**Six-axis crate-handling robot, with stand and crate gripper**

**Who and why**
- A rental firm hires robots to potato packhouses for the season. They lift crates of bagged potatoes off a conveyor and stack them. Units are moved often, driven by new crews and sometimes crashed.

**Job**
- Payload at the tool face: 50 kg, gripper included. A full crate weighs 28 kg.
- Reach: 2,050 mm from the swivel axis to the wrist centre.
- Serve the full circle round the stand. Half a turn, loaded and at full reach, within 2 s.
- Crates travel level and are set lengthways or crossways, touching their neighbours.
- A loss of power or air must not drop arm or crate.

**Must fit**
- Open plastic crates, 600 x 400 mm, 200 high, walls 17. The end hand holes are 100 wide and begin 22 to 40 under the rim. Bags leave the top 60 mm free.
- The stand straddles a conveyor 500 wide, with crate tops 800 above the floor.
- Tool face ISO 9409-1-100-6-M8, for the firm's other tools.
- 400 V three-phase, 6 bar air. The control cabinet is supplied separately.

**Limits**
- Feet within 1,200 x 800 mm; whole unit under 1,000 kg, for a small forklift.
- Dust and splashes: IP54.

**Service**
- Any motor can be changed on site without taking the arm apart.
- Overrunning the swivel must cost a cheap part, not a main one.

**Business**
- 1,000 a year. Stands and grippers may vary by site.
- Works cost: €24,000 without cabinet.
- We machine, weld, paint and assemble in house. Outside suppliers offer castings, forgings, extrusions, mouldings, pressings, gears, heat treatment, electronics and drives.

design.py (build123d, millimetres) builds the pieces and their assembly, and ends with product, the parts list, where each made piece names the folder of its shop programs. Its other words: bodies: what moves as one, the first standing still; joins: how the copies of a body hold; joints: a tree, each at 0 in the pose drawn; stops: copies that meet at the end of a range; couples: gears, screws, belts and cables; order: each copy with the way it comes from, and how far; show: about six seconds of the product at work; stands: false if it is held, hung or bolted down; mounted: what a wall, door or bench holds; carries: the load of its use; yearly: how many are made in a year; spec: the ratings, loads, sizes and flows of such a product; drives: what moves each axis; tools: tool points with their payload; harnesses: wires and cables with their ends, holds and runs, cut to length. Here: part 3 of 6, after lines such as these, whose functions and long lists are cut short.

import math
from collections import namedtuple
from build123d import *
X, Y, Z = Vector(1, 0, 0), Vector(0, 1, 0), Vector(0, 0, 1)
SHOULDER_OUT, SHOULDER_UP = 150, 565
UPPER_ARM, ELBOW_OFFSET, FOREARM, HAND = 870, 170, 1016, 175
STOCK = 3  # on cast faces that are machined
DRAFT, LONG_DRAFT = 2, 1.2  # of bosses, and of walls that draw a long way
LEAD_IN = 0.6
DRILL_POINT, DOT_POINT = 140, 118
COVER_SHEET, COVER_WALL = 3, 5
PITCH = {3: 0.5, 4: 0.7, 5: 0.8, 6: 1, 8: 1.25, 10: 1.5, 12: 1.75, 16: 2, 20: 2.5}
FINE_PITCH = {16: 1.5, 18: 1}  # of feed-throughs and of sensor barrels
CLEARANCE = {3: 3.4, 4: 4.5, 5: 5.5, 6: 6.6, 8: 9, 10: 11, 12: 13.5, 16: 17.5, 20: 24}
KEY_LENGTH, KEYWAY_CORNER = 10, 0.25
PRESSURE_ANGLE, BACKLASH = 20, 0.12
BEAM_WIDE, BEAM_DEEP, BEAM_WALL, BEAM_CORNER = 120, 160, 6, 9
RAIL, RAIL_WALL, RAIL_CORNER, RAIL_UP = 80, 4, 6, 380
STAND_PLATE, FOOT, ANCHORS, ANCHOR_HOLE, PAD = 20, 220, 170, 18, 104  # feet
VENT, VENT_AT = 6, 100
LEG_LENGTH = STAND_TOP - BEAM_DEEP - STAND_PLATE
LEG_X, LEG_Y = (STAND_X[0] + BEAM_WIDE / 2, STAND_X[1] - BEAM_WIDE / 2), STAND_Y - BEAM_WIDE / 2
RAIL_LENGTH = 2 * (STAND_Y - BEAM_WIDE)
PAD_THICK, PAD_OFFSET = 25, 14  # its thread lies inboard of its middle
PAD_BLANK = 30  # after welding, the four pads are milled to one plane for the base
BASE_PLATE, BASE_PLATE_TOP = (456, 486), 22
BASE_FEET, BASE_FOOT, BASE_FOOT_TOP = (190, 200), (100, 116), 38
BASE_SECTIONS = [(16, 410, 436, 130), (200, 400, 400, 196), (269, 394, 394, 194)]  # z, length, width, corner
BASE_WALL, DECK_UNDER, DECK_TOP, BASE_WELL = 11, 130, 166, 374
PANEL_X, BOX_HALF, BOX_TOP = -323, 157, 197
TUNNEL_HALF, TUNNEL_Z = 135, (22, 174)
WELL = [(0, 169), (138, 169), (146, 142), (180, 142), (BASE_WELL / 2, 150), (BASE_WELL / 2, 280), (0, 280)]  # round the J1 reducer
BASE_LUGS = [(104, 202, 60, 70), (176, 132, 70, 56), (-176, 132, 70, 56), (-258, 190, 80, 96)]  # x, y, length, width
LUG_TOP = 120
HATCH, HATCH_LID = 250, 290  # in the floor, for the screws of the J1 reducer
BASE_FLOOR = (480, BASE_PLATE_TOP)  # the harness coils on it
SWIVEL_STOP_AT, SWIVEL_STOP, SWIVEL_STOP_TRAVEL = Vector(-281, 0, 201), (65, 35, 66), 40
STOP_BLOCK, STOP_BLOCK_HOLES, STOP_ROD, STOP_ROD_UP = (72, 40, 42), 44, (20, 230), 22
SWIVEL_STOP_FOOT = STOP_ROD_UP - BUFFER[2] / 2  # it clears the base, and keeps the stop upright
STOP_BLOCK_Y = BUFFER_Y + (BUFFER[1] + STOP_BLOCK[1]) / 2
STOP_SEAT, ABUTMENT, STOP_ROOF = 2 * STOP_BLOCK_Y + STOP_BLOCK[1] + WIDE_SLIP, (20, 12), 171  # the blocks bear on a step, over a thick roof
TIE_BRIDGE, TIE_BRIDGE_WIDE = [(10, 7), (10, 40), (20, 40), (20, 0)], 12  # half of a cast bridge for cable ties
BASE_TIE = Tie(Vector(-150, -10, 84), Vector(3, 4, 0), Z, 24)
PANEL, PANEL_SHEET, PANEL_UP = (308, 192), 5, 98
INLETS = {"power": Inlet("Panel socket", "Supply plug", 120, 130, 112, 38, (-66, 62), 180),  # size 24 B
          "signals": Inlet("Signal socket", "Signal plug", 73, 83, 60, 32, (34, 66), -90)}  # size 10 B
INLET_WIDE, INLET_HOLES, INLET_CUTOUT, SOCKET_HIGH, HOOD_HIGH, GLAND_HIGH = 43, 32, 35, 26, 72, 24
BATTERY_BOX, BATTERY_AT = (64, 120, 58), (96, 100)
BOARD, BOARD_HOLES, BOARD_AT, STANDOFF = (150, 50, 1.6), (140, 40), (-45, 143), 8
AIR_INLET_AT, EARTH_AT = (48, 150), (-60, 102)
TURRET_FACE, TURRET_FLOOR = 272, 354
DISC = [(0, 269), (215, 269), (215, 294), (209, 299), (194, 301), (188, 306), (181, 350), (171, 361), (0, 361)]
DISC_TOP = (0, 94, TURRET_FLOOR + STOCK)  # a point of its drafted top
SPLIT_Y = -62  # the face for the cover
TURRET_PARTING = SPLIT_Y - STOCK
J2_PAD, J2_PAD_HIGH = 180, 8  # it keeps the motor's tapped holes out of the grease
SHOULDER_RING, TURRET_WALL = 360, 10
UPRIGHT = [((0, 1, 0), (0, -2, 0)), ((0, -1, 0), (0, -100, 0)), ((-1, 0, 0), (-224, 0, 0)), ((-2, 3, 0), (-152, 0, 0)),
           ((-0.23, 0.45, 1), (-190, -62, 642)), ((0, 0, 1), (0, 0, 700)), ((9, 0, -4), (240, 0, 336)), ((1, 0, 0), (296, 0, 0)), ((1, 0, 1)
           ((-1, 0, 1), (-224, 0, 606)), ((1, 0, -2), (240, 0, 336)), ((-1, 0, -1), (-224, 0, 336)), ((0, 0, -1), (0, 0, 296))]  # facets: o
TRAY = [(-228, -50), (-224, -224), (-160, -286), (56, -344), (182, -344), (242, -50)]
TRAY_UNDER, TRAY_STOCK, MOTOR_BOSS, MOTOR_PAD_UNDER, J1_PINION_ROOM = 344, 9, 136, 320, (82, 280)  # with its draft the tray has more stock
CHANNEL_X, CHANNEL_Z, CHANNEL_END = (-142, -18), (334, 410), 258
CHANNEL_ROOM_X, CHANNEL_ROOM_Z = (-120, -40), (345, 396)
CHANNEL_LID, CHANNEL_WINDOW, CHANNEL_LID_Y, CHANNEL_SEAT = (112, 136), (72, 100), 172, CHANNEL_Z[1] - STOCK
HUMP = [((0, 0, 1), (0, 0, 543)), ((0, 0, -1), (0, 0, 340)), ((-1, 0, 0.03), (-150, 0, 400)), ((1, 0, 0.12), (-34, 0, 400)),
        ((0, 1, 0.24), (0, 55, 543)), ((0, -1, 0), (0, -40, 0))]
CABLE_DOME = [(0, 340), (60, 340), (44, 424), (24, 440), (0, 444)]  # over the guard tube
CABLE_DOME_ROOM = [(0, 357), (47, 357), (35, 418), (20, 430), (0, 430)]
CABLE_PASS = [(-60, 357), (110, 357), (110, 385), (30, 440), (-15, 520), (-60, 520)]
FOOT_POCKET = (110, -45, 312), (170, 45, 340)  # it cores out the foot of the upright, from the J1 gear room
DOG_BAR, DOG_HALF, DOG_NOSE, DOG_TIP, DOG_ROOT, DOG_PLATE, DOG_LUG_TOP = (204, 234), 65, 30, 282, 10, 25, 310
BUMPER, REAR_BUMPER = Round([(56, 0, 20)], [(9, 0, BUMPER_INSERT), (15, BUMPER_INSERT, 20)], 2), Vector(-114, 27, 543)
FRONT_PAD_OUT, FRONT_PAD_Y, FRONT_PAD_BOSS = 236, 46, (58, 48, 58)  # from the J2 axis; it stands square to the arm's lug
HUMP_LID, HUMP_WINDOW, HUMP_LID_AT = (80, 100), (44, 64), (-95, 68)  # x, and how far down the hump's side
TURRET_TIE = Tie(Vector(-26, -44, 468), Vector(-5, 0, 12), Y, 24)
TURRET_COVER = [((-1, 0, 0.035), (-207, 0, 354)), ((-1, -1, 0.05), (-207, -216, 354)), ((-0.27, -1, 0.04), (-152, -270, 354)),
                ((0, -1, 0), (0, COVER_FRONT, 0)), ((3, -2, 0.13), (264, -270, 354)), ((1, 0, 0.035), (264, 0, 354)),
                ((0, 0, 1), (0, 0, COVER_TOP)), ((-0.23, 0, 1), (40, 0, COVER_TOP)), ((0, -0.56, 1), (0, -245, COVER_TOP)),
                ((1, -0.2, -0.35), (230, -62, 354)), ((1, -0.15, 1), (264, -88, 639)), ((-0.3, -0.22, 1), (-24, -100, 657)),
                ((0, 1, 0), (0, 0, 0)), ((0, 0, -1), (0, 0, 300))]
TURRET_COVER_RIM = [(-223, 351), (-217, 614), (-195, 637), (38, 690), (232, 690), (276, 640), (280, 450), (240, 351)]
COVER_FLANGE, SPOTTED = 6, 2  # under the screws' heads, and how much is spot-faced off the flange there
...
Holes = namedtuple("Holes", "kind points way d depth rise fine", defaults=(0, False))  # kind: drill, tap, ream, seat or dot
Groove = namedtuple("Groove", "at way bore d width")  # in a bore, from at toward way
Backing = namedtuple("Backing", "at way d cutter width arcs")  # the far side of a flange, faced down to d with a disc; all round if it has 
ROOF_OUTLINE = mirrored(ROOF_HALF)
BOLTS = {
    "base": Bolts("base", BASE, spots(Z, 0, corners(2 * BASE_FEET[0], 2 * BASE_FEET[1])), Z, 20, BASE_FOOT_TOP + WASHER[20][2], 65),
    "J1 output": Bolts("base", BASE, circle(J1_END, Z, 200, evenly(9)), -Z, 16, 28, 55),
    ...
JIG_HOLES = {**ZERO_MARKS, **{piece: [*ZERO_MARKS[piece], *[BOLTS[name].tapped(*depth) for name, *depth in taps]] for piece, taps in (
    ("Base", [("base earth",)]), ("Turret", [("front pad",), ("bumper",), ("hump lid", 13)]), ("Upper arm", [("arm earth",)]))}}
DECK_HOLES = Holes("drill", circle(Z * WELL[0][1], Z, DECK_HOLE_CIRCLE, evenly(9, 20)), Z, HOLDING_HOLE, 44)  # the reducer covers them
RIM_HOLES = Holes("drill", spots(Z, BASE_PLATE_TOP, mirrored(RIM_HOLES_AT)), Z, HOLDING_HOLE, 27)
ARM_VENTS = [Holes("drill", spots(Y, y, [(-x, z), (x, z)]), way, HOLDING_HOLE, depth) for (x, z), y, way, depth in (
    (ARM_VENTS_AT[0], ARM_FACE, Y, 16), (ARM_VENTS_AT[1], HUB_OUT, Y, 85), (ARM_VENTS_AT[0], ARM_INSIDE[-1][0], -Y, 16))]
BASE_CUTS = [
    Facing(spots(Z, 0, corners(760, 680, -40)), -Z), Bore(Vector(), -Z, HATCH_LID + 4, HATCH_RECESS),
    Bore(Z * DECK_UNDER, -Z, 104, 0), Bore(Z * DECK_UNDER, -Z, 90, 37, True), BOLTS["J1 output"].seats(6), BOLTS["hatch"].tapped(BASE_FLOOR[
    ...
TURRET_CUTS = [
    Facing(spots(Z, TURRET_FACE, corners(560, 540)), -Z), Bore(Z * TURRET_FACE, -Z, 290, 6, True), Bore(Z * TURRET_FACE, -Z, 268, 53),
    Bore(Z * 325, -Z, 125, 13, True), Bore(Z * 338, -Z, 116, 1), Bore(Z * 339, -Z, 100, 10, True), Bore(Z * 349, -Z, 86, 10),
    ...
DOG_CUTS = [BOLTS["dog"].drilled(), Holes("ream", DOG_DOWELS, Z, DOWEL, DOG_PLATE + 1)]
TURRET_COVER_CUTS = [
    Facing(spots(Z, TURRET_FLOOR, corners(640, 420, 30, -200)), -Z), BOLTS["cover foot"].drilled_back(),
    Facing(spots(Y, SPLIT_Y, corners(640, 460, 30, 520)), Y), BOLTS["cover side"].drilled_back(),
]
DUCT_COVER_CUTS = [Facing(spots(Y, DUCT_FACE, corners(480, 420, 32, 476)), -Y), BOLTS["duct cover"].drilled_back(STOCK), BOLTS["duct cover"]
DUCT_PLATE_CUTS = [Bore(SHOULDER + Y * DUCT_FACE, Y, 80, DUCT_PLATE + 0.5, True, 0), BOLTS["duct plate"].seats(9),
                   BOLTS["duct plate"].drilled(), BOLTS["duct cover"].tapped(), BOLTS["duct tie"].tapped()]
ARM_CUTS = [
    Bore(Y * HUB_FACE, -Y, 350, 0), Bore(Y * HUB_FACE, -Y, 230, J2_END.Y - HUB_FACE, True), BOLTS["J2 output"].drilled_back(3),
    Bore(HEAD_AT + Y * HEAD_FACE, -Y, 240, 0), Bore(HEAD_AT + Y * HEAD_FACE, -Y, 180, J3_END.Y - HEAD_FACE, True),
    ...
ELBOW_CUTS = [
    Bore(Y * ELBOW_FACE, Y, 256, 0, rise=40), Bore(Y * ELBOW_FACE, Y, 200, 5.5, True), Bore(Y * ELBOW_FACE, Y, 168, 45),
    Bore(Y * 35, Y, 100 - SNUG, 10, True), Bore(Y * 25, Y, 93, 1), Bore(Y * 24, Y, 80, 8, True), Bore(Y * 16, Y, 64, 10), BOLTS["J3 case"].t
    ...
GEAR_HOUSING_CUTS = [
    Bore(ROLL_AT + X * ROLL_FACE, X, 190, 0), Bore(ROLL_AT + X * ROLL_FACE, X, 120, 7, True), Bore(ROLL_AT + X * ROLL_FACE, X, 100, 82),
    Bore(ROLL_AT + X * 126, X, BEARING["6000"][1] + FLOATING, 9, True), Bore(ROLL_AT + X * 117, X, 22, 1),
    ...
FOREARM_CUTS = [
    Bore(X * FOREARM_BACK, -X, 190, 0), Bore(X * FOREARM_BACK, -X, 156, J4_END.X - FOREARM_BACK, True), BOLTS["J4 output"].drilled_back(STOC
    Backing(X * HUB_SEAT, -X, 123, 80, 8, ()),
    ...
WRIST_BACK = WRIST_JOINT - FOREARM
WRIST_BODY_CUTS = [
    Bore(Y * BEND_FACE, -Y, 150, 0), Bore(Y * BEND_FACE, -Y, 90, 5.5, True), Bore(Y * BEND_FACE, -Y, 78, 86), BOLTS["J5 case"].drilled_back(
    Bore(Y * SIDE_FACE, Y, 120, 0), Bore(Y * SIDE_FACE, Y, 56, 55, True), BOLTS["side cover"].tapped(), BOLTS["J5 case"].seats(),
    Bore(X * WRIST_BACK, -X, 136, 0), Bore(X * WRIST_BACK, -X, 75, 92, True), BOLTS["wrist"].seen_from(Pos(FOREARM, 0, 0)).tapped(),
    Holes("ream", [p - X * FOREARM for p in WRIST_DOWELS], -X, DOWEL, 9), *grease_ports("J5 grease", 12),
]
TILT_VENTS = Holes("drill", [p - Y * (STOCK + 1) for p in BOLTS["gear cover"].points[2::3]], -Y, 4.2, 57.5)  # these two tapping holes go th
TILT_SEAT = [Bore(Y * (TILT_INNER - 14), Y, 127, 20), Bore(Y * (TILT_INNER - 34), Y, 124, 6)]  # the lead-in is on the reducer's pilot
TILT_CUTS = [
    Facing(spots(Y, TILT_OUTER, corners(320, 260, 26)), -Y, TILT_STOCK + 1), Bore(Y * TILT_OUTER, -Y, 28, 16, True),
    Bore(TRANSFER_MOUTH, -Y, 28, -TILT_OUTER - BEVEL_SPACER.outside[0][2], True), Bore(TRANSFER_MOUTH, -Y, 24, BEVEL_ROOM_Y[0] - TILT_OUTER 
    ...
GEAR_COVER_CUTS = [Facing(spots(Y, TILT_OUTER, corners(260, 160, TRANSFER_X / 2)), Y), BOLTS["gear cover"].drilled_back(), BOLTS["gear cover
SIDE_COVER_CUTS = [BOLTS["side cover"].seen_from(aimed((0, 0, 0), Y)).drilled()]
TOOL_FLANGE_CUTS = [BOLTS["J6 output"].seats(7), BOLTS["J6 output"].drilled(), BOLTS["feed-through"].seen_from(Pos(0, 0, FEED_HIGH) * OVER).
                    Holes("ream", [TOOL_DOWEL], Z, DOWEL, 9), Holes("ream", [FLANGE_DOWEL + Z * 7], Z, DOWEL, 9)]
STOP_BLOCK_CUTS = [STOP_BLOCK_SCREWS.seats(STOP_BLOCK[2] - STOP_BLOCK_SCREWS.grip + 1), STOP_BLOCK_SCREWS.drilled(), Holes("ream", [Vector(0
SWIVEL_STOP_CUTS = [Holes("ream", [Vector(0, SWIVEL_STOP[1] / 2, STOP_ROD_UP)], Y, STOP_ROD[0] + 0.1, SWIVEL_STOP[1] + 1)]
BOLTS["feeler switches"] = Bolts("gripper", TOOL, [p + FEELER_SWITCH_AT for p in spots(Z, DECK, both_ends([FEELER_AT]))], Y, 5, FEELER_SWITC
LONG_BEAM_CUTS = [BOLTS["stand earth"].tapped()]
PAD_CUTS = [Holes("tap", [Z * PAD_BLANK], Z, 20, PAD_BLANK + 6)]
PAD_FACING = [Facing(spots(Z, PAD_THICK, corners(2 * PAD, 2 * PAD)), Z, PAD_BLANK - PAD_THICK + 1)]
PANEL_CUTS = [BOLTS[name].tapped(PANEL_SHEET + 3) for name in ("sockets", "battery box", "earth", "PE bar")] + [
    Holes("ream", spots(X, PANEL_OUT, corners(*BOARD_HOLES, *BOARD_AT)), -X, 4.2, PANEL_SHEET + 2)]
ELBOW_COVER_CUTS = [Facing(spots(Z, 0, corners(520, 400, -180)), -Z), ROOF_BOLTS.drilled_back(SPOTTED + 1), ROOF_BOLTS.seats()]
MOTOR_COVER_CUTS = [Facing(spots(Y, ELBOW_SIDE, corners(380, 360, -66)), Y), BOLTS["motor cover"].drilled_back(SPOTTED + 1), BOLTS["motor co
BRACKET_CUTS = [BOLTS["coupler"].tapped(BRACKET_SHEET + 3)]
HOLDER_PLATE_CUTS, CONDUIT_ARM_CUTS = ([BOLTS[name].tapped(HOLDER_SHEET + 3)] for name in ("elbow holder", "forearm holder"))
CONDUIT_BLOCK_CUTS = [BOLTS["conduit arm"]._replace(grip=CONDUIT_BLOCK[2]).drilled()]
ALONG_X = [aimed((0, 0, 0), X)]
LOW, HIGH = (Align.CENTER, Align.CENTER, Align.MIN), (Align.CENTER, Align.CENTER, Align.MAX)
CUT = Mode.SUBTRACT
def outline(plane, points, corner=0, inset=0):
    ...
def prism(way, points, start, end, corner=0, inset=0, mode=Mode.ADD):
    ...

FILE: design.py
def drafted(way, points, start, end, corner, edge=0, inset=0, draft=DRAFT, mode=Mode.ADD):
    """A boss that narrows from start to end, where its edge is rounded."""
    with BuildPart(mode=Mode.PRIVATE) as boss:
        foot = outline(across(way, start), points, corner, inset).face()
        extrude(foot if foot.normal_at().dot(way) * (end - start) > 0 else -foot, abs(end - start), taper=draft)
        if edge:
            fillet(boss.faces().sort_by(Axis((0, 0, 0), way))[-1 if end > start else 0].edges(), edge)
    add(boss.part, mode=mode)


def rod(at, way, diameter, length, edge=0, mode=Mode.ADD):
    with BuildPart(mode=Mode.PRIVATE) as boss:
        Cylinder(diameter / 2, length, align=LOW)
        if edge:
            fillet(boss.edges().filter_by(GeomType.CIRCLE), edge)
    add(boss.part.moved(aimed(at, way)), mode=mode)


def block(low, high, edge=0, mode=Mode.ADD):
    with BuildPart(mode=Mode.PRIVATE) as boss:
        with Locations((Vector(low) + Vector(high)) / 2):
            Box(*(Vector(high) - Vector(low)))
        if edge:
            fillet(boss.edges(), edge)
    add(boss.part, mode=mode)


def spun(profile):
    """A profile of (radius, z), turned about z."""
    return Solid.revolve(Face(Wire.make_polygon([(r, 0, z) for r, z in profile])), 360, Axis.Z)

def revolved(profile, places=(Location(),), mode=Mode.ADD):
    add([spun(profile).moved(place) for place in places], mode=mode)


def faceted(facets, edge, wall=0, mode=Mode.ADD):
    """A body trimmed by flat facets, with rounded edges; with a wall, the room inside it."""
    with BuildPart(mode=Mode.PRIVATE) as body:
        Box(2000, 2000, 2000)
        for normal, at in facets:
            split(bisect_by=Plane(at, z_dir=normal).offset(-wall), keep=Keep.BOTTOM)
        if edge:
            fillet(body.edges(), edge)
    add(body.part, mode=mode)


def drawn(facets, y, side=1):
    """The facets that lie along y are given draft toward one side, and keep their place at y."""
    return [(normal, at) if Vector(normal).Y else (Vector(normal).normalized() + Y * side * SLOPE, (Vector(at).X, y, Vector(at).Z)) for normal, at in facets]


def parted(facets, y, edge, wall=0):
    """A faceted body that draws both ways from the plane y = 0."""
    for side in (1, -1):
        with BuildPart(mode=Mode.PRIVATE) as half:
            faceted(drawn(facets, side * y, side), edge, wall)
            split(bisect_by=Plane((0, 0, 0), z_dir=Y * side))
        add(half.part)


def box_facets(low, high):
    return [*[(-way, low) for way in (X, Y, Z)], *[(way, high) for way in (X, Y, Z)]]


def contour(steps, edge, side):
    """(radius, z) along steps, with a lead-in on each edge that stands out. side: 1 outside, -1 in a bore."""
    points = []
    for k, (d, start, end) in enumerate(steps):
        for z, other, way in ((start, k - 1, 1), (end, k + 1, -1)):
            drop = side * (d - steps[other][0]) / 2 if 0 <= other < len(steps) else math.inf
            pair = [(d / 2 - side * edge, z), (d / 2, z + way * edge)] if drop > 1.5 * edge else [(d / 2, z)]
            points += pair[::way]
    return points


def section_of(shape):
    """The outside and the inside of a turned piece, both with z rising."""
    outside, inside = contour(shape.outside, shape.edge, 1), contour(shape.inside, shape.edge, -1)
    start, end = outside[0][1], outside[-1][1]
    if shape.nose:
        d, tip, foot = shape.nose
        outside = [(d / 2, tip), (outside[1][0], foot), *outside[2:]] if tip < foot else [*outside[:-2], (outside[-2][0], foot), (d / 2, tip)]
    if not inside:
        return outside, [(0, start), (0, end)]
    d, _, floor = shape.inside[-1]
    return outside, inside if floor == end else [*inside[:-2], (d / 2, floor), (0, floor), (0, end)]


def turned(shape):
    outside, inside = section_of(shape)
    revolved(outside + inside[::-1])
    for pilot, z in shape.cords:
        cord_groove(pilot, z)


def pitch_of(holes):
    return (FINE_PITCH if holes.fine else PITCH)[holes.d]


def pilot_drill(holes):
    """Diameter and depth of the drill that goes before a tap or a reamer."""
    if holes.kind == "tap":
        return round(holes.d - pitch_of(holes) + 0.01, 1), holes.depth + 3 * pitch_of(holes)
    return (holes.d - 0.2, holes.depth + 1) if holes.kind == "ream" else (holes.d, holes.depth)


def swept(cut):
    """What the tools take away for one feature."""
    if isinstance(cut, Facing):
        return [Solid.extrude(Face(Wire.make_polygon(cut.outline), [Wire.make_polygon(cut.island)] if cut.island else []), cut.way * cut.rise)]
    r = cut.d / 2
    if isinstance(cut, Backing):
        if not cut.arcs:
            return [spun(corners(cut.cutter, cut.width, r + cut.cutter / 2, -cut.width / 2)).moved(aimed(cut.at, cut.way))]
        with BuildSketch(across(cut.way, cut.at.X), mode=Mode.PRIVATE) as paths:
            for start, end in cut.arcs:
                SlotArc(Edge.make_circle(r + cut.cutter / 2, start_angle=start, end_angle=end), cut.cutter)
        return [Solid.extrude(face, cut.way * -cut.width) for face in paths.sketch.faces()]
    if isinstance(cut, Groove):
        return [spun([(0, 0), (r, 0), (r, cut.width), (0, cut.width)]).moved(aimed(cut.at, cut.way))]
    if isinstance(cut, Bore):
        mouth = [(r + LEAD_IN + 0.2, 0.2), (r, -LEAD_IN)] if cut.fit else [(r, cut.rise)]
        return [spun([(0, mouth[0][1]), *mouth, (r, -cut.depth), (0, -cut.depth)]).moved(aimed(cut.at, cut.way))]
    drill, depth = pilot_drill(cut)
    tip = 0 if cut.kind == "seat" else drill / 2 / math.tan(math.radians((DOT_POINT if cut.kind == "dot" else DRILL_POINT) / 2))
    pilot = [(drill / 2, -cut.depth), (drill / 2, -depth)] if depth > cut.depth else []
    hole = spun([(0, cut.rise), (r, cut.rise), (r, -cut.depth), *pilot, (0, -depth - tip)])
    return [hole.moved(aimed(p, cut.way)) for p in cut.points]


def machine(cuts):
    for kind in (Facing, Backing, Bore, Groove, Holes):
        tools = [solid for cut in cuts if isinstance(cut, kind) for solid in swept(cut)]
        if tools:
            add(tools, mode=CUT)


def finished(skin, room, cuts):
    """A casting: its skin, less the room that the cores leave, less what is machined."""
    with BuildPart() as casting:
        add(skin)
        add(room, mode=CUT)
        machine(cuts)
    return casting.part


def turned_piece(shape, cuts=()):
    with BuildPart() as piece:
        turned(shape)
        machine(cuts)
    return piece.part


def tie_bridge(tie):
    """Cut from a core, so that it stands in the casting."""
    side = Plane(tie.at + tie.wall * tie.bundle / 2, x_dir=tie.along, z_dir=tie.along.cross(tie.wall))
    extrude(outline(side, [*TIE_BRIDGE, *[(-u, v) for u, v in reversed(TIE_BRIDGE)]], 2), TIE_BRIDGE_WIDE / 2, both=True, mode=CUT)


def flat_holes(bolts, way, level, thickness):
    for p in bolts.points:
        rod(p + way * (level - p.dot(way)), way, CLEARANCE[bolts.size], thickness, mode=CUT)


# ======== Stand
def box_section(length, wide, deep, wall, corner, mitred=False, cuts=()):
    """Along x from 0, with a vent for welding in its side."""
    with BuildPart() as tube:
        prism(X, corners(wide, deep), -wide, length + wide, corner)
        prism(X, corners(wide, deep), -wide, length + wide, corner - wall, wall, CUT)
        split(bisect_by=Plane((0, 0, 0), z_dir=(1, -mitred, 0)))
        split(bisect_by=Plane((length, 0, 0), z_dir=(-1, -mitred, 0)))
        rod((VENT_AT, wide / 2, 0), -Y, VENT, wall + 1, mode=CUT)
        machine(cuts)
    return tube.part


def make_long_beam():
    return box_section(LEG_X[1] - LEG_X[0], BEAM_WIDE, BEAM_DEEP, BEAM_WALL, BEAM_CORNER, True, LONG_BEAM_CUTS)


def make_short_beam():
    return box_section(2 * LEG_Y, BEAM_WIDE, BEAM_DEEP, BEAM_WALL, BEAM_CORNER, True)


def make_leg():
    return box_section(LEG_LENGTH, BEAM_WIDE, BEAM_WIDE, BEAM_WALL, BEAM_CORNER)


def make_rail():
    return box_section(RAIL_LENGTH, RAIL, RAIL, RAIL_WALL, RAIL_CORNER)


def make_foot_plate():
    with BuildPart() as plate:
        prism(Z, corners(FOOT, FOOT), 0, STAND_PLATE, 15)
        with GridLocations(ANCHORS, ANCHORS, 2, 2):
            Hole(ANCHOR_HOLE / 2)
    return plate.part


def pad_blank():
    with BuildPart() as pad:
        prism(Z, corners(PAD, PAD, 0, PAD_OFFSET), 0, PAD_BLANK, 12)
        machine(PAD_CUTS)
    return pad.part


def make_stand_pad():
    with BuildPart() as pad:
        add(pad_blank())
        machine(PAD_FACING)
    return pad.part


# ======== Base
def base_skin():
    with BuildPart() as skin:
        loft([outline(Plane.XY.offset(z), corners(length, width), corner) for z, length, width, corner in BASE_SECTIONS], ruled=True)
        drafted(Z, corners(*BASE_PLATE), -STOCK, BASE_PLATE_TOP, 30, 6)
        for x, y in corners(2 * BASE_FEET[0], 2 * BASE_FEET[1]):
            drafted(Z, corners(*BASE_FOOT, x, y), -STOCK, BASE_FOOT_TOP + STOCK, 18, 5)
        drafted(Z, corners(260, 2 * BOX_HALF + 12, PANEL_X + 90), -STOCK, BOX_TOP, 20, 6)
        split(bisect_by=Plane.YZ.offset(PANEL_X - STOCK))
        for x, y, length, width in BASE_LUGS:
            for side in (-1, 1):
                drafted(Z, corners(length, width, x, side * y), -STOCK, LUG_TOP, 14, 5)
        drafted(Z, corners(STOP_BLOCK[0] + 6, STOP_SEAT + 12, SWIVEL_STOP_AT.X), BOX_TOP - 6, SWIVEL_STOP_AT.Z + STOCK, 6)
        for side in (-1, 1):
            foot = corners(STOP_BLOCK[0] + 8, ABUTMENT[0] + STOCK, SWIVEL_STOP_AT.X, side * (STOP_SEAT + ABUTMENT[0] - STOCK) / 2)
            drafted(Z, foot, BOX_TOP - 8, SWIVEL_STOP_AT.Z + ABUTMENT[1], 4, 2)
    return skin.part


def base_room():
    _, length, width, corner = BASE_SECTIONS[0]
    with BuildPart() as room:
        block((PANEL_X + 20, BASE_WALL - BOX_HALF, BASE_WALL), (-90, BOX_HALF - BASE_WALL, BOX_TOP - BASE_WALL), 8)
        rod(Z * (DECK_UNDER - STOCK), Z, BASE_WELL + 2 * BASE_WALL + 10, 100, mode=CUT)
        loft([outline(Plane.XY.offset(BASE_WALL), corners(length, width), corner - 10, BASE_WALL),
              outline(Plane.XY.offset(DECK_UNDER - STOCK), corners(length - 6, width - 22), corner + 26, BASE_WALL)], ruled=True)
        rod((0, 0, 0), Z, *BASE_FLOOR, 3, CUT)
        rod(Z * -STOCK, Z, HATCH, BASE_FLOOR[1] + 2 * STOCK)
        prism(X, corners(2 * TUNNEL_HALF, TUNNEL_Z[1] - TUNNEL_Z[0], 0, PANEL_UP), PANEL_X - STOCK, PANEL_X + 40, 12)
        for side in (-1, 1):
            prism(Z, corners(STOP_BLOCK[0] + 20, 70, SWIVEL_STOP_AT.X, side * STOP_BLOCK_Y), STOP_ROOF, BOX_TOP, 6, mode=CUT)
        rod((0, 0, 100), Z, 84, 100)
        revolved(WELL)
        tie_bridge(BASE_TIE)
    return room.part


def make_base():
    return finished(base_skin(), base_room(), [DECK_HOLES, RIM_HOLES, *BASE_CUTS, *JIG_HOLES["Base"]])


def make_hatch_lid():
    with BuildPart() as lid:
        Cylinder(HATCH_LID / 2, COVER_SHEET, align=HIGH)
        flat_holes(BOLTS["hatch"], Z, -COVER_SHEET, COVER_SHEET)
    return lid.part


def make_stop_block():
    with BuildPart() as bar:
        Box(*STOP_BLOCK, align=LOW)
        machine(STOP_BLOCK_CUTS)
    return bar.part


def make_swivel_stop():
    with BuildPart() as stop:
        with Locations(Z * SWIVEL_STOP_FOOT):
            Box(*SWIVEL_STOP, align=LOW)
        machine(SWIVEL_STOP_CUTS)
    return stop.part


def make_connector_panel():
    with BuildPart() as panel:
        prism(X, corners(*PANEL, 0, PANEL_UP), PANEL_OUT, PANEL_X, 6)
        for name, inlet in INLETS.items():  # cut-outs for heavy-duty housings of size 24 B and 10 B
            extrude(outline(Plane(INLET_SEATS[name]), corners(inlet.cutout, INLET_CUTOUT), 3), -PANEL_SHEET, mode=CUT)
        rod((PANEL_OUT, *AIR_INLET_AT), X, 16.2, PANEL_SHEET, mode=CUT)
        rod((PANEL_OUT, *BATTERY_AT), X, 16, PANEL_SHEET, mode=CUT)
        flat_holes(BOLTS["panel"], X, PANEL_OUT, PANEL_SHEET)
        machine(PANEL_CUTS)
    return panel.part


def make_junction_board():
    with BuildPart() as board:
        Box(*BOARD, align=LOW)
        with GridLocations(*BOARD_HOLES, 2, 2):
            Hole(1.6)
    return board.part


def make_j1_guard_tube():
    return turned_piece(J1_TUBE)


# ======== Turret
def turret_skin():
    """It is parted at the upright's back: tray and motor pads draw to the right, all else to the left."""
    motor, behind, seat = MOTORS["J1"].at, TURRET_PARTING - 35, FRONT_PAD_SEAT
    (long, wide, deep), tip, under = FRONT_PAD_BOSS, min(y for _, y in TRAY), (-Z, Z * DISC[0][1])
    with BuildPart() as left:
        faceted(drawn(UPRIGHT, SPLIT_Y), 8)
        with BuildPart() as ring:
            revolved([(0, behind), (SHOULDER_RING / 2 - behind * SLOPE, behind), (SHOULDER_RING / 2, STOCK), (0, STOCK)], [aimed(SHOULDER, Y)])
            fillet(ring.edges().filter_by(GeomType.CIRCLE), 8)
        faceted(drawn(HUMP, REAR_BUMPER.Y), 8)
        faceted(drawn(box_facets((CHANNEL_X[0], -20, CHANNEL_Z[0]), (CHANNEL_X[1], CHANNEL_END + STOCK, CHANNEL_Z[1])), CHANNEL_END), 4)
        faceted(drawn(box_facets((170, behind, 0), (DOG_BAR[1], DOG_HALF, DOG_LUG_TOP)), DOG_HALF) + [under], 0)
        across_seat = [heading(LUG_AT_STOP, Z * side) for side in (1, -1)]
        faceted([(heading(seat, Z), seat.position), (heading(seat, -Z), point(seat, Z * -deep)), (Y, seat.position + Y * wide / 2), (-Y, Y * behind),
                 (-Z, Z * TURRET_FACE), *drawn([(way, seat.position + way * long / 2) for way in across_seat], FRONT_PAD_Y)], 3)
        split(bisect_by=Plane(Y * TURRET_PARTING, z_dir=Y))
    with BuildPart() as skin:
        revolved(DISC)
        rim = DISC[1:7]  # it runs straight from its widest place to the parting
        loft([outline(across(Y, y), [(side * (r - y * SLOPE), z) for side in (1, -1) for r, z in rim[::side]]) for y in (0, TURRET_PARTING)], ruled=True)
        split(bisect_by=Plane(DISC_TOP, z_dir=Z + Y * SLOPE), keep=Keep.BOTTOM)
        add(left.part)
        revolved(CABLE_DOME, [Rot(0, 0, -90)])
        with BuildPart():
            prism(Z, TRAY, TRAY_UNDER - TRAY_STOCK, TURRET_FLOOR + TRAY_STOCK + 1, 10)
            for way, z in ((Z, TURRET_FLOOR + STOCK), (-Z, TRAY_UNDER)):
                split(bisect_by=Plane((0, tip, z), z_dir=way - Y * SLOPE), keep=Keep.BOTTOM)
            split(bisect_by=Plane(Y * TURRET_PARTING, z_dir=-Y))
        with BuildPart():  # pad and boss of the J1 motor
            faceted(drawn(box_facets((motor.X - LARGE.side / 2, motor.Y - LARGE.side / 2, MOTOR_PAD_UNDER), (motor.X + LARGE.side / 2, 0, 352)), motor.Y, -1), 8)
            rod((motor.X, motor.Y, DISC[0][1]), Z, MOTOR_BOSS, 80)
            prism(Z, [(motor.X + side * (MOTOR_BOSS / 2 + (y - motor.Y) * SLOPE), y) for side, y in ((1, motor.Y), (1, 0), (-1, 0), (-1, motor.Y))], DISC[0][1], 340)
            split(bisect_by=Plane(Y * TURRET_PARTING, z_dir=-Y))
        drafted(Y, corners(J2_PAD, J2_PAD, SHOULDER_OUT, SHOULDER_UP), TURRET_PARTING, MOTORS["J2"].at.Y - STOCK, 0)
    return skin.part


def turret_room():
    with BuildPart() as room:
        faceted(drawn(UPRIGHT, SPLIT_Y), 0, TURRET_WALL)
        prism(Y, [(-200, 357), (-45, 357), (-45, 625), (-196, 590)], -90, 0, 10, mode=Mode.INTERSECT)
        prism(Y, CABLE_PASS, -90, -2 - TURRET_WALL, 8)
        revolved(CABLE_DOME_ROOM, [Rot(0, 0, -90)])
        block((-70, -30, 358), (-10, 26, 424), 4)
        rod(SHOULDER + Y * (SPLIT_Y - STOCK), Y, 334, 100, mode=CUT)
        faceted([((0, 0, 1), (0, 0, 528)), ((0, 0, -1), (0, 0, 347)), *drawn(HUMP[2:], REAR_BUMPER.Y)], 6, TURRET_WALL)
        prism(Y, [(x, z) for x, z in corners(CHANNEL_ROOM_X[1] - CHANNEL_ROOM_X[0], CHANNEL_ROOM_Z[1] - CHANNEL_ROOM_Z[0],
                                             CHANNEL_MID, sum(CHANNEL_ROOM_Z) / 2)], 50, CHANNEL_END + STOCK, 6)
        prism(Z, corners(*CHANNEL_WINDOW, CHANNEL_MID, CHANNEL_LID_Y), 380, CHANNEL_Z[1] + 5, 10)
        extrude(outline(Plane(HUMP_SIDE), corners(*HUMP_WINDOW), 10), -2 * TURRET_WALL)
        tie_bridge(TURRET_TIE)
        block(*FOOT_POCKET, 8)
        rod(MOTORS["J1"].at + Z * TRAY_STOCK, -Z, J1_PINION_ROOM[0], TURRET_FLOOR + TRAY_STOCK - J1_PINION_ROOM[1])
    return room.part


def make_turret():
    return finished(turret_skin(), turret_room(), TURRET_CUTS + JIG_HOLES["Turret"])


def make_swivel_dog():
    (back, front), half = DOG_BAR, DOG_NOSE / 2
    with BuildPart() as dog:
        with BuildSketch(across(Z, TURRET_FACE)) as tee:
            Polygon(*mirrored([(DOG_TIP, half), (front, half), (front, DOG_HALF), (back, DOG_HALF)]), align=None)
            roots = [v for v in tee.vertices() if v.X < DOG_TIP - 1 and abs(v.Y) < half + 1]
            fillet([v for v in tee.vertices() if v not in roots], 4)
            fillet([v for v in tee.vertices() if abs(v.X - front) < 1 and abs(v.Y) < half + 1], DOG_ROOT)
        extrude(amount=-DOG_PLATE)
        machine(DOG_CUTS)
    return dog.part


def turret_cover_skin():
    with BuildPart() as skin:
        faceted(TURRET_COVER, 7)
        prism(Z, TRAY, TURRET_FLOOR - STOCK, TURRET_FLOOR + COVER_FLANGE, 10)
        prism(Y, TURRET_COVER_RIM, SPLIT_Y - COVER_FLANGE, SPLIT_Y + STOCK, 6)
        split(bisect_by=Plane((0, SPLIT_Y + STOCK, 0), z_dir=-Y))
        split(bisect_by=Plane.XY.offset(TURRET_FLOOR - STOCK))
    return skin.part


def turret_cover_room():
    with BuildPart() as room:
        faceted(TURRET_COVER, 3, COVER_WALL)
    return room.part


def make_turret_cover():
    return finished(turret_cover_skin(), turret_cover_room(), TURRET_COVER_CUTS)


def make_channel_lid():
    with BuildPart() as lid:
        prism(Z, corners(*CHANNEL_LID, CHANNEL_MID, CHANNEL_LID_Y), CHANNEL_SEAT, CHANNEL_SEAT + COVER_SHEET, 8)
        flat_holes(BOLTS["channel lid"], Z, CHANNEL_SEAT, COVER_SHEET)
    return lid.part


def make_hump_lid():
    with BuildPart() as lid:
        prism(Z, corners(*HUMP_LID), 0, COVER_SHEET, 8)
        flat_holes(BOLTS["hump lid"].seen_from(HUMP_SIDE), Z, 0, COVER_SHEET)
    return lid.part


def make_duct_plate():
    with BuildPart() as plate:
        prism(Y, DUCT, CHANNEL_END, DUCT_FACE, DUCT_CORNER)
        rod(SHOULDER + Y * CHANNEL_END, Y, DUCT_BOSS, DUCT_PLATE)
        prism(Y, [(-120, 348), (-40, 348), (-40, 400), (-120, 400)], CHANNEL_END, DUCT_FACE, 12, mode=CUT)
        machine(DUCT_PLATE_CUTS)
    return plate.part


def duct_cover_shape(wall):
    """A wedge with a notch for each screw, or with a wall the room inside it."""
    foot, floor, widen = DUCT_FACE - STOCK, DUCT_FACE + COVER_FLANGE + SPOTTED, math.tan(math.radians(DRAFT))
    sides = [(Vector(z1 - z0, 0, x0 - x1).normalized() + Y * widen, (x0, DUCT_FACE, z0)) for (x0, z0), (x1, z1) in zip(DUCT, [*DUCT[1:], DUCT[0]])]
    with BuildPart() as wedge:
        faceted([(Y, Y * DUCT_COVER_TOP), (-Y, Y * (foot - 20)), *sides, *DUCT_BEVELS], 2, wall)
        split(bisect_by=Plane(Y * foot, z_dir=Y))
        low, radius = foot - 1 if wall else floor, DUCT_NOTCH / 2 + wall
        notch = [(0, low), (radius + (low - floor) * widen, low), (radius + (DUCT_COVER_TOP + 1 - floor) * widen, DUCT_COVER_TOP + 1), (0, DUCT_COVER_TOP + 1)]
        revolved(notch, [aimed(p, Y) for p in spots(Y, 0, DUCT_SCREWS)], CUT)
    return wedge.part


def duct_cover_skin():
    return duct_cover_shape(0)


def duct_cover_room():
    return duct_cover_shape(COVER_WALL)


def make_duct_cover():
    return finished(duct_cover_skin(), duct_cover_room(), DUCT_COVER_CUTS)


def make_duct_sleeve():
    return turned_piece(DUCT_SLEEVE)


# ======== Upper arm
def arm_outline(y, inset=0, foot=0):
    """The beam seen along the shoulder axis: slimmest at the foot, with a round head."""
    side = [(x - inset, max(z, foot)) for x, z in [*ARM_SIDE, (ARM_HEAD, UPPER_ARM)]]
    with BuildSketch(across(Y, y)) as sketch:
        with BuildLine():
            Polyline(*[(-x, z) for x, z in reversed(side)], *side)
            ThreePointArc(side[-1], (0, UPPER_ARM + ARM_HEAD - inset), (-side[-1][0], UPPER_ARM))
        make_face()
        fillet(sketch.vertices().filter_by_position(Axis.Y, ARM_SIDE[1][1] - 1, ARM_SIDE[-1][1] + 1), 200)
    return sketch.sketch


def arm_flank(wall=0):
    """Trims the arm's inner side, which steps out from the hub to clear the elbow."""
    with BuildSketch(Plane.YZ) as sketch:
        Polygon((400, -200), (400, 1100), *[(y + wall, z) for y, z in reversed(ARM_INSIDE)], align=None)
        fillet(sketch.vertices().filter_by_position(Axis.Y, 150, 600), 90)
        fillet(sketch.vertices().filter_by_position(Axis.Y, 130, 150), 20)
    extrude(sketch.sketch, 300, both=True, mode=Mode.INTERSECT)


def upper_lid_outline(y):
    x, z = UPPER_LID_FOOT
    with BuildSketch(across(Y, y)) as sketch:
        with BuildLine():
            Polyline((-UPPER_LID, UPPER_ARM), (-UPPER_LID, z + 30), (-x, z), (x, z), (UPPER_LID, z + 30), (UPPER_LID, UPPER_ARM))
            ThreePointArc((UPPER_LID, UPPER_ARM), (0, UPPER_ARM + UPPER_LID), (-UPPER_LID, UPPER_ARM))
        make_face()
        fillet(sketch.vertices().filter_by_position(Axis.Y, z - 1, z + 31), 6)
    return sketch.sketch


def hub_outline(y, inset=0):
    """A drop, which draws in toward the arm's outer side."""
    inset += HUB_TAPER * (y - HUB_FACE) / (HUB_OUT - HUB_FACE)
    with BuildSketch(across(Y, y)) as sketch:
        with BuildLine():
            (x, z), tip = polar(ARM_HUB - inset, 15.4), FLARE_TIP[0] - inset
            Polyline((x, z), (tip, FLARE_TIP[1]), (-tip, FLARE_TIP[1]), (-x, z))
            ThreePointArc((-x, z), (0, inset - ARM_HUB), (x, z))
        make_face()
    return sketch.sketch


def arm_skin():
    with BuildPart() as pockets:
        loft([hub_outline(y, HUB_RIM) for y in (POCKET_FLOOR, HUB_OUT + 1)], ruled=True)
        split(bisect_by=Plane.XY.offset(POCKET_TOP), keep=Keep.BOTTOM)
        fillet([e for e in pockets.edges().group_by(Axis.Z)[-1] if e.bounding_box().size.Y > 1], 14)
        prism(Y, corners(2 * ARM_NECK, 2 * POCKET_TOP, 0, POCKET_TOP), 0, ARM_FACE, mode=CUT)
    with BuildPart() as hub:
        loft([hub_outline(y) for y in (0, HUB_OUT)], ruled=True)
        fillet(hub.faces().sort_by(Axis.Y)[-1].edges(), HUB_EDGE)
        arm_flank()
        add(pockets.part, mode=CUT)
    with BuildPart() as skin:
        loft([arm_outline(ARM_FACE), arm_outline(ARM_BACK, ARM_TAPER)], ruled=True)
        fillet(skin.faces().sort_by(Axis.Y)[-1].edges().filter_by_position(Axis.Z, 1, 2000), ARM_EDGE)
        arm_flank()
        add(hub.part)
        with BuildSketch(across(Y, POCKET_FLOOR)) as pocket:  # for the hub's screws
            Circle(ARM_POCKET)
            Circle(ARM_BOSS - 1, mode=CUT)
            Rectangle(2 * ARM_NECK, 2 * ARM_POCKET, align=(Align.CENTER, Align.MIN), mode=CUT)
            fillet(pocket.vertices().filter_by_position(Axis.Y, 10, 200), 10)
        extrude(amount=200, dir=Y, mode=CUT)
        rod(Y * (POCKET_FLOOR - 5), Y, 2 * ARM_BOSS, ARM_BOSS_END + STOCK - POCKET_FLOOR + 5)
        rod(HEAD_AT + Y * (HEAD_FACE - STOCK), Y, 208, 15)
        prism(Y, corners(*LOWER_LID, 0, LOWER_LID_UP), ARM_FACE - 5, LID_SEAT + STOCK, 8)
        extrude(upper_lid_outline(ARM_FACE - 5), LID_SEAT + STOCK - ARM_FACE + 5, dir=Y)
        rear, foot, top = STOP_LUG
        front = [polar(FRONT_PAD_OUT + side * (STOP_PAD[0] / 2 + 6), 90 - STOP_LUG_LEAD) for side in (-1, 1)]
        drafted(Y, [(rear, foot), *front, (front[1][0] - 45, top), (rear, top)], *STOP_LUG_Y[::-1], 9, 5, draft=0)
        prism(Y, HEAD_LUG, *HEAD_LUG_Y, 5)
    return skin.part

def arm_room():
    with BuildPart() as room:
        loft([arm_outline(ARM_FACE - ARM_WALL, ARM_WALL, 132), arm_outline(ARM_BACK, ARM_WALL + ARM_TAPER, 132)], ruled=True)
        arm_flank(ARM_WALL + 2)
        rod(HEAD_AT, Y, 250, HEAD_FLOOR, mode=CUT)
        rod((0, 0, 0), Y, 400, POCKET_FLOOR + 10, mode=CUT)
        prism(X, [(HUB_WELL, 0), (HUB_WELL, HUB_RAMP[0]), (POCKET_FLOOR + 10, HUB_RAMP[1]), (ARM_FACE - ARM_WALL, HUB_RAMP[1]), (ARM_FACE - ARM_WALL, 0)],
              ARM_WALL - ARM_NECK, ARM_NECK - ARM_WALL)
        rod(Y * HUB_WELL, Y, 76, ARM_BOSS_END + STOCK - HUB_WELL)
        prism(Y, corners(*LOWER_WINDOW, 0, LOWER_WINDOW_UP), 200, LID_SEAT + STOCK, 12)
        rod(HEAD_AT + Y * 200, Y, UPPER_WINDOW, LID_SEAT + STOCK - 200)
        tie_bridge(ARM_TIE)
    return room.part


def make_upper_arm():
    return finished(arm_skin(), arm_room(), ARM_VENTS + ARM_CUTS + JIG_HOLES["Upper arm"])


def make_lower_lid():
    with BuildPart() as lid:
        prism(Y, corners(*LOWER_LID, 0, LOWER_LID_UP), LID_SEAT, LID_SEAT + COVER_SHEET, 8)
        flat_holes(BOLTS["lower lid"], Y, LID_SEAT, COVER_SHEET)
    return lid.part


def make_upper_lid():
    with BuildPart() as lid:
        extrude(upper_lid_outline(LID_SEAT), COVER_SHEET, dir=Y)
        flat_holes(BOLTS["upper lid"], Y, LID_SEAT, COVER_SHEET)
        for side in (-1, 1):
            rod((side * UPPER_LID_HOLES[0], LID_SEAT, UPPER_LID_HOLES[1]), Y, 5, COVER_SHEET, mode=CUT)
    return lid.part


def make_j3_guard_tube():
    return turned_piece(J3_TUBE)


# ======== Elbow
def elbow_skin():
    seat = ELBOW_FACE + STOCK
    with BuildPart() as skin:
        parted(ELBOW_UPPER, ELBOW_TRUE, 8)
        parted(ELBOW_LOWER, ELBOW_TRUE, 10)
        with BuildPart():
            prism(X, GEARBOX_OUTLINE, FRAME_BACK - 2 * FRAME_WALL, ELBOW_FRONT + STOCK, 14)
            split(bisect_by=Plane((FRAME_BACK - FRAME_WALL, ELBOW_TRUE, 0), z_dir=X - Y * SLOPE))
        revolved([(0, -30), (ELBOW_BOSS / 2 - 12, -30), (ELBOW_BOSS / 2 + seat * SLOPE, 0), (ELBOW_BOSS / 2, seat), (0, seat)], [aimed((0, 0, 0), Y)])
        drafted(Y, corners(150, 50, 0, ELBOW_BOSS / 2 - 10), 0, seat, 0)  # it joins the boss to the overhang
        drafted(Y, MOTOR_COVER, ELBOW_SIDE + 18, ELBOW_SIDE - STOCK, 30)
        drafted(Y, corners(64, 30, COUPLER_PAD.X, COUPLER_PAD.Z), -116, COUPLER_PAD.Y - STOCK, 8)
        drafted(Y, corners(*OUTLET_PAD_SIZE, OUTLET_PAD.X, OUTLET_PAD.Z), -126, OUTLET_PAD.Y - STOCK, 16)
        split(bisect_by=Plane(ROOF).offset(STOCK), keep=Keep.BOTTOM)
    return skin.part


def elbow_room():
    motor = MOTORS["J3"].at
    with BuildPart() as room:
        parted(ELBOW_UPPER, ELBOW_TRUE, 4, ELBOW_WALL)
        parted(ELBOW_LOWER, ELBOW_TRUE, 4, ELBOW_WALL)
        split(bisect_by=Plane(ROOF).offset(-ROOF_LEDGE - 4), keep=Keep.BOTTOM)
        split(bisect_by=Plane.YZ.offset(FRAME_BACK), keep=Keep.BOTTOM)
        rod(Y * (J3_MOTOR_FACE + 1), Y, 186, 100, mode=CUT)  # round the centre gear
        rod(Y * 48, Y, ELBOW_BOSS, 35, mode=CUT)
        prism(Y, corners(120, 120, motor.X, motor.Z), J3_MOTOR_FACE - STOCK, ELBOW_FACE, 8, mode=CUT)
        prism(Y, MOTOR_COVER, ELBOW_SIDE, ELBOW_SIDE + 18, 30, mode=CUT)
        prism(Y, FEED_RIB, ELBOW_SIDE, ELBOW_SIDE + 18, mode=CUT)
        prism(Y, MOTOR_COVER, ELBOW_SIDE - STOCK, ELBOW_SIDE + 30, 14, MOTOR_COVER_RIM)
        prism(X, GEARBOX_OPENING, FRAME_BACK - 2, ELBOW_FRONT + STOCK, 6)
        extrude(outline(Plane(ROOF).offset(STOCK), ROOF_OUTLINE, 10, ROOF_RIM), -ROOF_LEDGE - 12)
        rod(Y * 30, Y, ELBOW_BOSS - 10, ELBOW_FACE + STOCK - 30, mode=CUT)
        tie_bridge(ELBOW_TIE)
    return room.part


def make_elbow_casing():
    return finished(elbow_skin(), elbow_room(), ELBOW_CUTS + JIG_HOLES["Elbow casing"])


def elbow_cover_skin():
    with BuildPart() as skin:
        faceted(HOOD, 3)
        split(bisect_by=Plane.XY)
        drafted(Z, ROOF_OUTLINE, -STOCK, COVER_WALL + SPOTTED, 10)
    return skin.part


def elbow_cover_room():
    with BuildPart() as room:
        faceted(HOOD, 3, COVER_WALL)
        split(bisect_by=Plane.XY.offset(-STOCK))
    return room.part


def make_elbow_cover():
    return finished(elbow_cover_skin(), elbow_cover_room(), ELBOW_COVER_CUTS)


def motor_cover_skin():
    with BuildPart() as skin:
        drafted(Y, MOTOR_COVER, ELBOW_SIDE + STOCK, ELBOW_SIDE - COVER_FLANGE - SPOTTED, 30)
        drafted(Y, MOTOR_COVER, ELBOW_SIDE, ELBOW_SIDE - MOTOR_COVER_DEEP, 26, 14, MOTOR_COVER_RIM - 2, 5)
    return skin.part


def motor_cover_room():
    with BuildPart() as room:
        drafted(Y, MOTOR_COVER, ELBOW_SIDE + STOCK, ELBOW_SIDE - MOTOR_COVER_DEEP + COVER_WALL, 21, 9, MOTOR_COVER_RIM - 2 + COVER_WALL, 5)
    return room.part


def make_motor_cover():
    return finished(motor_cover_skin(), motor_cover_room(), MOTOR_COVER_CUTS)


def make_coupler_bracket():
    with BuildPart() as bracket:
        prism(Y, BRACKET, COUPLER_PAD.Y - BRACKET_SHEET, COUPLER_PAD.Y, 3)
        flat_holes(BOLTS["bracket"], Y, COUPLER_PAD.Y - BRACKET_SHEET, BRACKET_SHEET)
        machine(BRACKET_CUTS)
    return bracket.part


def gear_housing_skin():
    neck = [(u, v + ELBOW_OFFSET) for u, v in (polar(91, a) for a in evenly(8, 22.5))]
    parting = ELBOW_FRONT - STOCK
    with BuildPart() as skin:
        loft([outline(across(X, parting), GEARBOX_OUTLINE, 14), outline(across(X, GEARBOX_PLATE), GEARBOX_OUTLINE, 13.4, 0.6),
              outline(across(X, GEARBOX_CONE), neck, 70)], ruled=True)
        drafted(X, GEARBOX_OPENING, parting, WRIST_MOTOR_FACE - STOCK, 6)
        revolved([(0, GEARBOX_PLATE), (ROLL_RING / 2 + 0.9, GEARBOX_PLATE), (ROLL_RING / 2 - 0.3, ROLL_FACE + STOCK), (0, ROLL_FACE + STOCK)], [aimed(ROLL_AT, X)])
        for joint, deep in PINION_POCKETS_DEEP.items():
            radius, top = PINION_POCKET / 2 + PINION_WALL + 1, deep + PINION_WALL
            revolved([(0, 35), (radius, 35), (radius - 1.5, top - 4), (radius - 5.5, top), (0, top)], [aimed(MOTORS[joint].at, X)])
        drafted(X, corners(90, 36, HOLDER_PAD.Y, HOLDER_PAD.Z + STOCK - 18), parting, HOLDER_PAD.X + 13, 4, 2)
        revolved([(0, -32), (GREASE_BOSS / 2 + 1.5, -32), (GREASE_BOSS / 2, STOCK), (0, STOCK)], [aimed(p, X) for p in BOLTS["J4 grease"].points])
        drafted(X, HORN, parting, HORN_FRONT, 6, 5)
        (x0, z0), (x1, z1) = HORN_SLOPE
        with BuildPart():
            drafted(X, HORN_HEAD, parting, x1, 6)
            split(bisect_by=Plane((x0, 0, z0), z_dir=(z0 - z1, 0, x1 - x0)), keep=Keep.BOTTOM)
    return skin.part


def gear_housing_room():
    with BuildPart() as room:
        drafted(X, GEARBOX_POCKET, WRIST_MOTOR_FACE - STOCK, GEARBOX_PLATE - STOCK, 4)
    return room.part


def make_gear_housing():
    with BuildPart() as housing:
        add(gear_housing_skin())
        add(gear_housing_room(), mode=CUT)
        with BuildSketch(across(X, ELBOW_FRONT)):  # the joint face, round the spigot that carries the motors
            Polygon(*corners(400, 340, 0, 160), align=None)
            add(outline(Plane.XY, GEARBOX_OPENING, 4, SPIGOT_PLAY), mode=CUT)
        extrude(amount=-30, mode=CUT)
        machine(GEAR_HOUSING_CUTS + JIG_HOLES["Gear housing"])
    return housing.part


# ======== Forearm and wrist
def forearm_skin():
    with BuildPart() as skin:
        revolved([(0, FOREARM_OUTSIDE[0][1]), *FOREARM_OUTSIDE, (0, FOREARM_OUTSIDE[-1][1])], ALONG_X)
        rings = skin.edges().filter_by(GeomType.CIRCLE)
        fillet(rings.filter_by_position(Axis.X, 320, 820), 20)
        fillet(skin.edges().filter_by(GeomType.CIRCLE).filter_by_position(Axis.X, 310, 319).sort_by(SortBy.RADIUS)[-1], 7)
        for angle in evenly(4):
            extrude(outline(Plane.XY.rotated((angle, 0, 0)), [(x, r) for r, x in FOREARM_RIB]), RIB_WIDE / 2, both=True)
        for x in FOREARM_PADS:
            drafted(Z, corners(*FOREARM_PAD, x), 40, FOREARM_PAD_TOP + STOCK, 9)
    return skin.part


def forearm_room():
    with BuildPart() as room:
        revolved([(0, FOREARM_INSIDE[0][1]), *FOREARM_INSIDE, (0, FOREARM_INSIDE[-1][1])], ALONG_X)
    return room.part


def make_forearm():
    return finished(forearm_skin(), forearm_room(), FOREARM_CUTS + JIG_HOLES["Forearm"])


def make_holder_plate():
    with BuildPart() as plate:
        prism(Z, HOLDER_PLATE, HOLDER_PAD.Z, HOLDER_PAD.Z + HOLDER_SHEET, 6)
        flat_holes(BOLTS["holder plate"], Z, HOLDER_PAD.Z, HOLDER_SHEET)
        machine(HOLDER_PLATE_CUTS)
    return plate.part


def make_conduit_block():
    with BuildPart() as block:
        prism(Z, corners(*CONDUIT_BLOCK[:2], FOREARM_PADS[1]), FOREARM_PAD_TOP, CONDUIT_ARM_UNDER)
        machine(CONDUIT_BLOCK_CUTS)
    return block.part


def make_conduit_arm():
    with BuildPart() as arm:
        prism(Z, CONDUIT_ARM, CONDUIT_ARM_UNDER, CONDUIT_ARM_UNDER + HOLDER_SHEET, 8)
        flat_holes(BOLTS["conduit arm"], Z, CONDUIT_ARM_UNDER, HOLDER_SHEET)
        machine(CONDUIT_ARM_CUTS)
    return arm.part


def wrist_body_skin():
    with BuildPart() as skin:
        rod(Y * -70, Y, WRIST_BARREL, SIDE_FACE + STOCK + 70)
        rod(X * WRIST_FLANGE_END, X, WRIST_NECK, -WRIST_FLANGE_END)
        fillet(skin.edges(Select.NEW), 8)
        split(bisect_by=Plane((0, BEND_FACE - STOCK, 0), z_dir=Y))
        revolved([(0, WRIST_BACK - STOCK), (WRIST_FLANGE / 2, WRIST_BACK - STOCK), (WRIST_FLANGE / 2, WRIST_FLANGE_END - 1),
                  (WRIST_FLANGE / 2 - 3, WRIST_FLANGE_END + 2), (WRIST_NECK / 2 + 3, WRIST_FLANGE_END + 4),
                  (WRIST_NECK / 2 - 1, WRIST_FLANGE_END + 14), (0, WRIST_FLANGE_END + 14)], ALONG_X)
        revolved([(0, BEND_FACE - STOCK), (BEND_FLANGE / 2, BEND_FACE - STOCK), (BEND_FLANGE / 2, BEND_FLANGE_BACK - 2),
                  (BEND_FLANGE / 2 - 2, BEND_FLANGE_BACK), (0, BEND_FLANGE_BACK + 3)], [aimed((0, 0, 0), Y)])
        drafted(Z, corners(*NECK_PAD), 30, NECK_PAD_TOP, 5, 2)
        for side in (1, -1):
            drafted(Z, NECK_WEB, 0, side * NECK_WEB_THICK / 2, 0)
    return skin.part


def wrist_body_room():
    with BuildPart() as room:
        revolved([(0, WRIST_BACK - STOCK), (34.5, WRIST_BACK - STOCK), (34.5, -58), (38.5, -54), (38.5, -10), (0, -10)], ALONG_X)
    return room.part


def make_wrist_body():
    return finished(wrist_body_skin(), wrist_body_room(), WRIST_BODY_CUTS + JIG_HOLES["Wrist body"])


def tilt_cheek(disc, start, end, half):
    """A disc about the bend axis that runs on to the flange, where it is so wide each way. Its faces draw up and down."""
    front = FLANGE_FACE + STOCK
    with BuildPart(mode=Mode.PRIVATE) as cheek:
        with BuildSketch(across(Y, start - 5)):
            with BuildLine():
                x, z = polar(disc / 2, 74)
                Polyline((x, -z), (front, -half), (front, half), (x, z))
                ThreePointArc((x, z), (-disc / 2, 0), (x, -z))
            make_face()
        extrude(amount=end - start + 10, dir=Y)
        for up in (Z, -Z):
            split(bisect_by=Plane(Y * start + up * disc / 2, z_dir=Y - up * SLOPE))
            split(bisect_by=Plane(Y * end, z_dir=-Y - up * SLOPE))
        fillet([e for e in cheek.edges() if e.center().X < front - 1 and abs(e.center().Z) > 1 and e.bounding_box().size.Y < 10], 5)
    add(cheek.part)


def tilt_skin():
    """It is parted through both axes."""
    front, barrel, end = FLANGE_FACE + STOCK, BEVEL_ROOM / 2 + TILT_WALL, BEVEL_ROOM_Y[1] + TILT_WALL
    with BuildPart() as skin:
        tilt_cheek(TILT_DISC, TILT_BACK, TILT_INNER, 46)
        tilt_cheek(TILT_HUB, TILT_OUTER - STOCK, TILT_BACK + 12, 45)
        faceted([(X, X * front), (-Y, Y * (TILT_INNER - 12)),
                 *[facet for up in (Z, -Z) for facet in ((up * SLOPE - X, X * 77), (Y + up * SLOPE, Y * -24), (up * 4 - X, X * 78 + up * 30))]], 0)
        with BuildSketch(Plane(X * TRANSFER_X)) as round_bevels:
            Polygon((0, TILT_INNER - 12), (barrel, TILT_INNER - 12), (barrel, end), (0, end + 2), align=None)
            fillet(round_bevels.vertices().sort_by_distance((barrel, end))[0], 7)
        revolve(axis=Axis(X * TRANSFER_X, Y))
        revolved([(0, 94), (30, 94), (FLANGE_BARREL / 2 - 3, FLANGE_BARREL_BACK - 4), (FLANGE_BARREL / 2, FLANGE_BARREL_BACK),
                  (FLANGE_BARREL / 2, front), (0, front)], ALONG_X)
    return skin.part


def tilt_room():
    with BuildPart() as room:
        with BuildSketch(across(Y, BEVEL_ROOM_Y[0])):
            with Locations((TRANSFER_X + 30, 0)):
                SlotCenterToCenter(60, BEVEL_ROOM)
        extrude(amount=BEVEL_ROOM_Y[1] - BEVEL_ROOM_Y[0], dir=Y)
        fillet(room.edges().filter_by(Plane.XZ), 3)
        split(bisect_by=Plane.YZ.offset(FLANGE_FACE + STOCK), keep=Keep.BOTTOM)
    return room.part


def make_tilting_housing():
    return finished(tilt_skin(), tilt_room(), [TILT_VENTS, *TILT_CUTS, *TILT_SEAT, *JIG_HOLES["Tilting housing"]])


def gear_cover_skin():
    with BuildPart() as skin:
        drafted(Y, corners(TRANSFER_X + GEAR_COVER, GEAR_COVER, TRANSFER_X / 2), TILT_OUTER + STOCK, TILT_OUTER - GEAR_COVER_DEEP[0], GEAR_COVER / 2 - 1, 2)
    return skin.part


def gear_cover_room():
    with BuildPart() as room:
        drafted(Y, corners(TRANSFER_X + GEAR_COVER_ROOM, GEAR_COVER_ROOM, TRANSFER_X / 2), TILT_OUTER + STOCK, TILT_OUTER - GEAR_COVER_DEEP[1],
                GEAR_COVER_ROOM / 2 - 1, 2.5)
    return room.part


def make_gear_cover():
    return finished(gear_cover_skin(), gear_cover_room(), GEAR_COVER_CUTS)


def make_side_cover():
    return turned_piece(SIDE_COVER, SIDE_COVER_CUTS)


def make_bevel_cartridge():
    return turned_piece(CARTRIDGE)


def make_tool_flange():
    return turned_piece(TOOL_FLANGE, TOOL_FLANGE_CUTS + JIG_HOLES["Tool flange"])


# ======== Gears and shafts
def half_gap(module, teeth, radius):
    """Half the angle of the gap between two involute teeth at a radius, in degrees."""
    pitch, pressure = module * teeth / 2, math.radians(PRESSURE_ANGLE)
    roll = math.acos(min(pitch * math.cos(pressure) / radius, 1))
    return math.degrees((math.pi * module / 2 + BACKLASH) / (2 * pitch) + math.tan(roll) - roll - math.tan(pressure) + pressure)


def keyway(key, start, end, mode=CUT):
    prism(Z, corners(key[1], key[0], key[1] / 2), start, end, KEYWAY_CORNER, mode=mode)
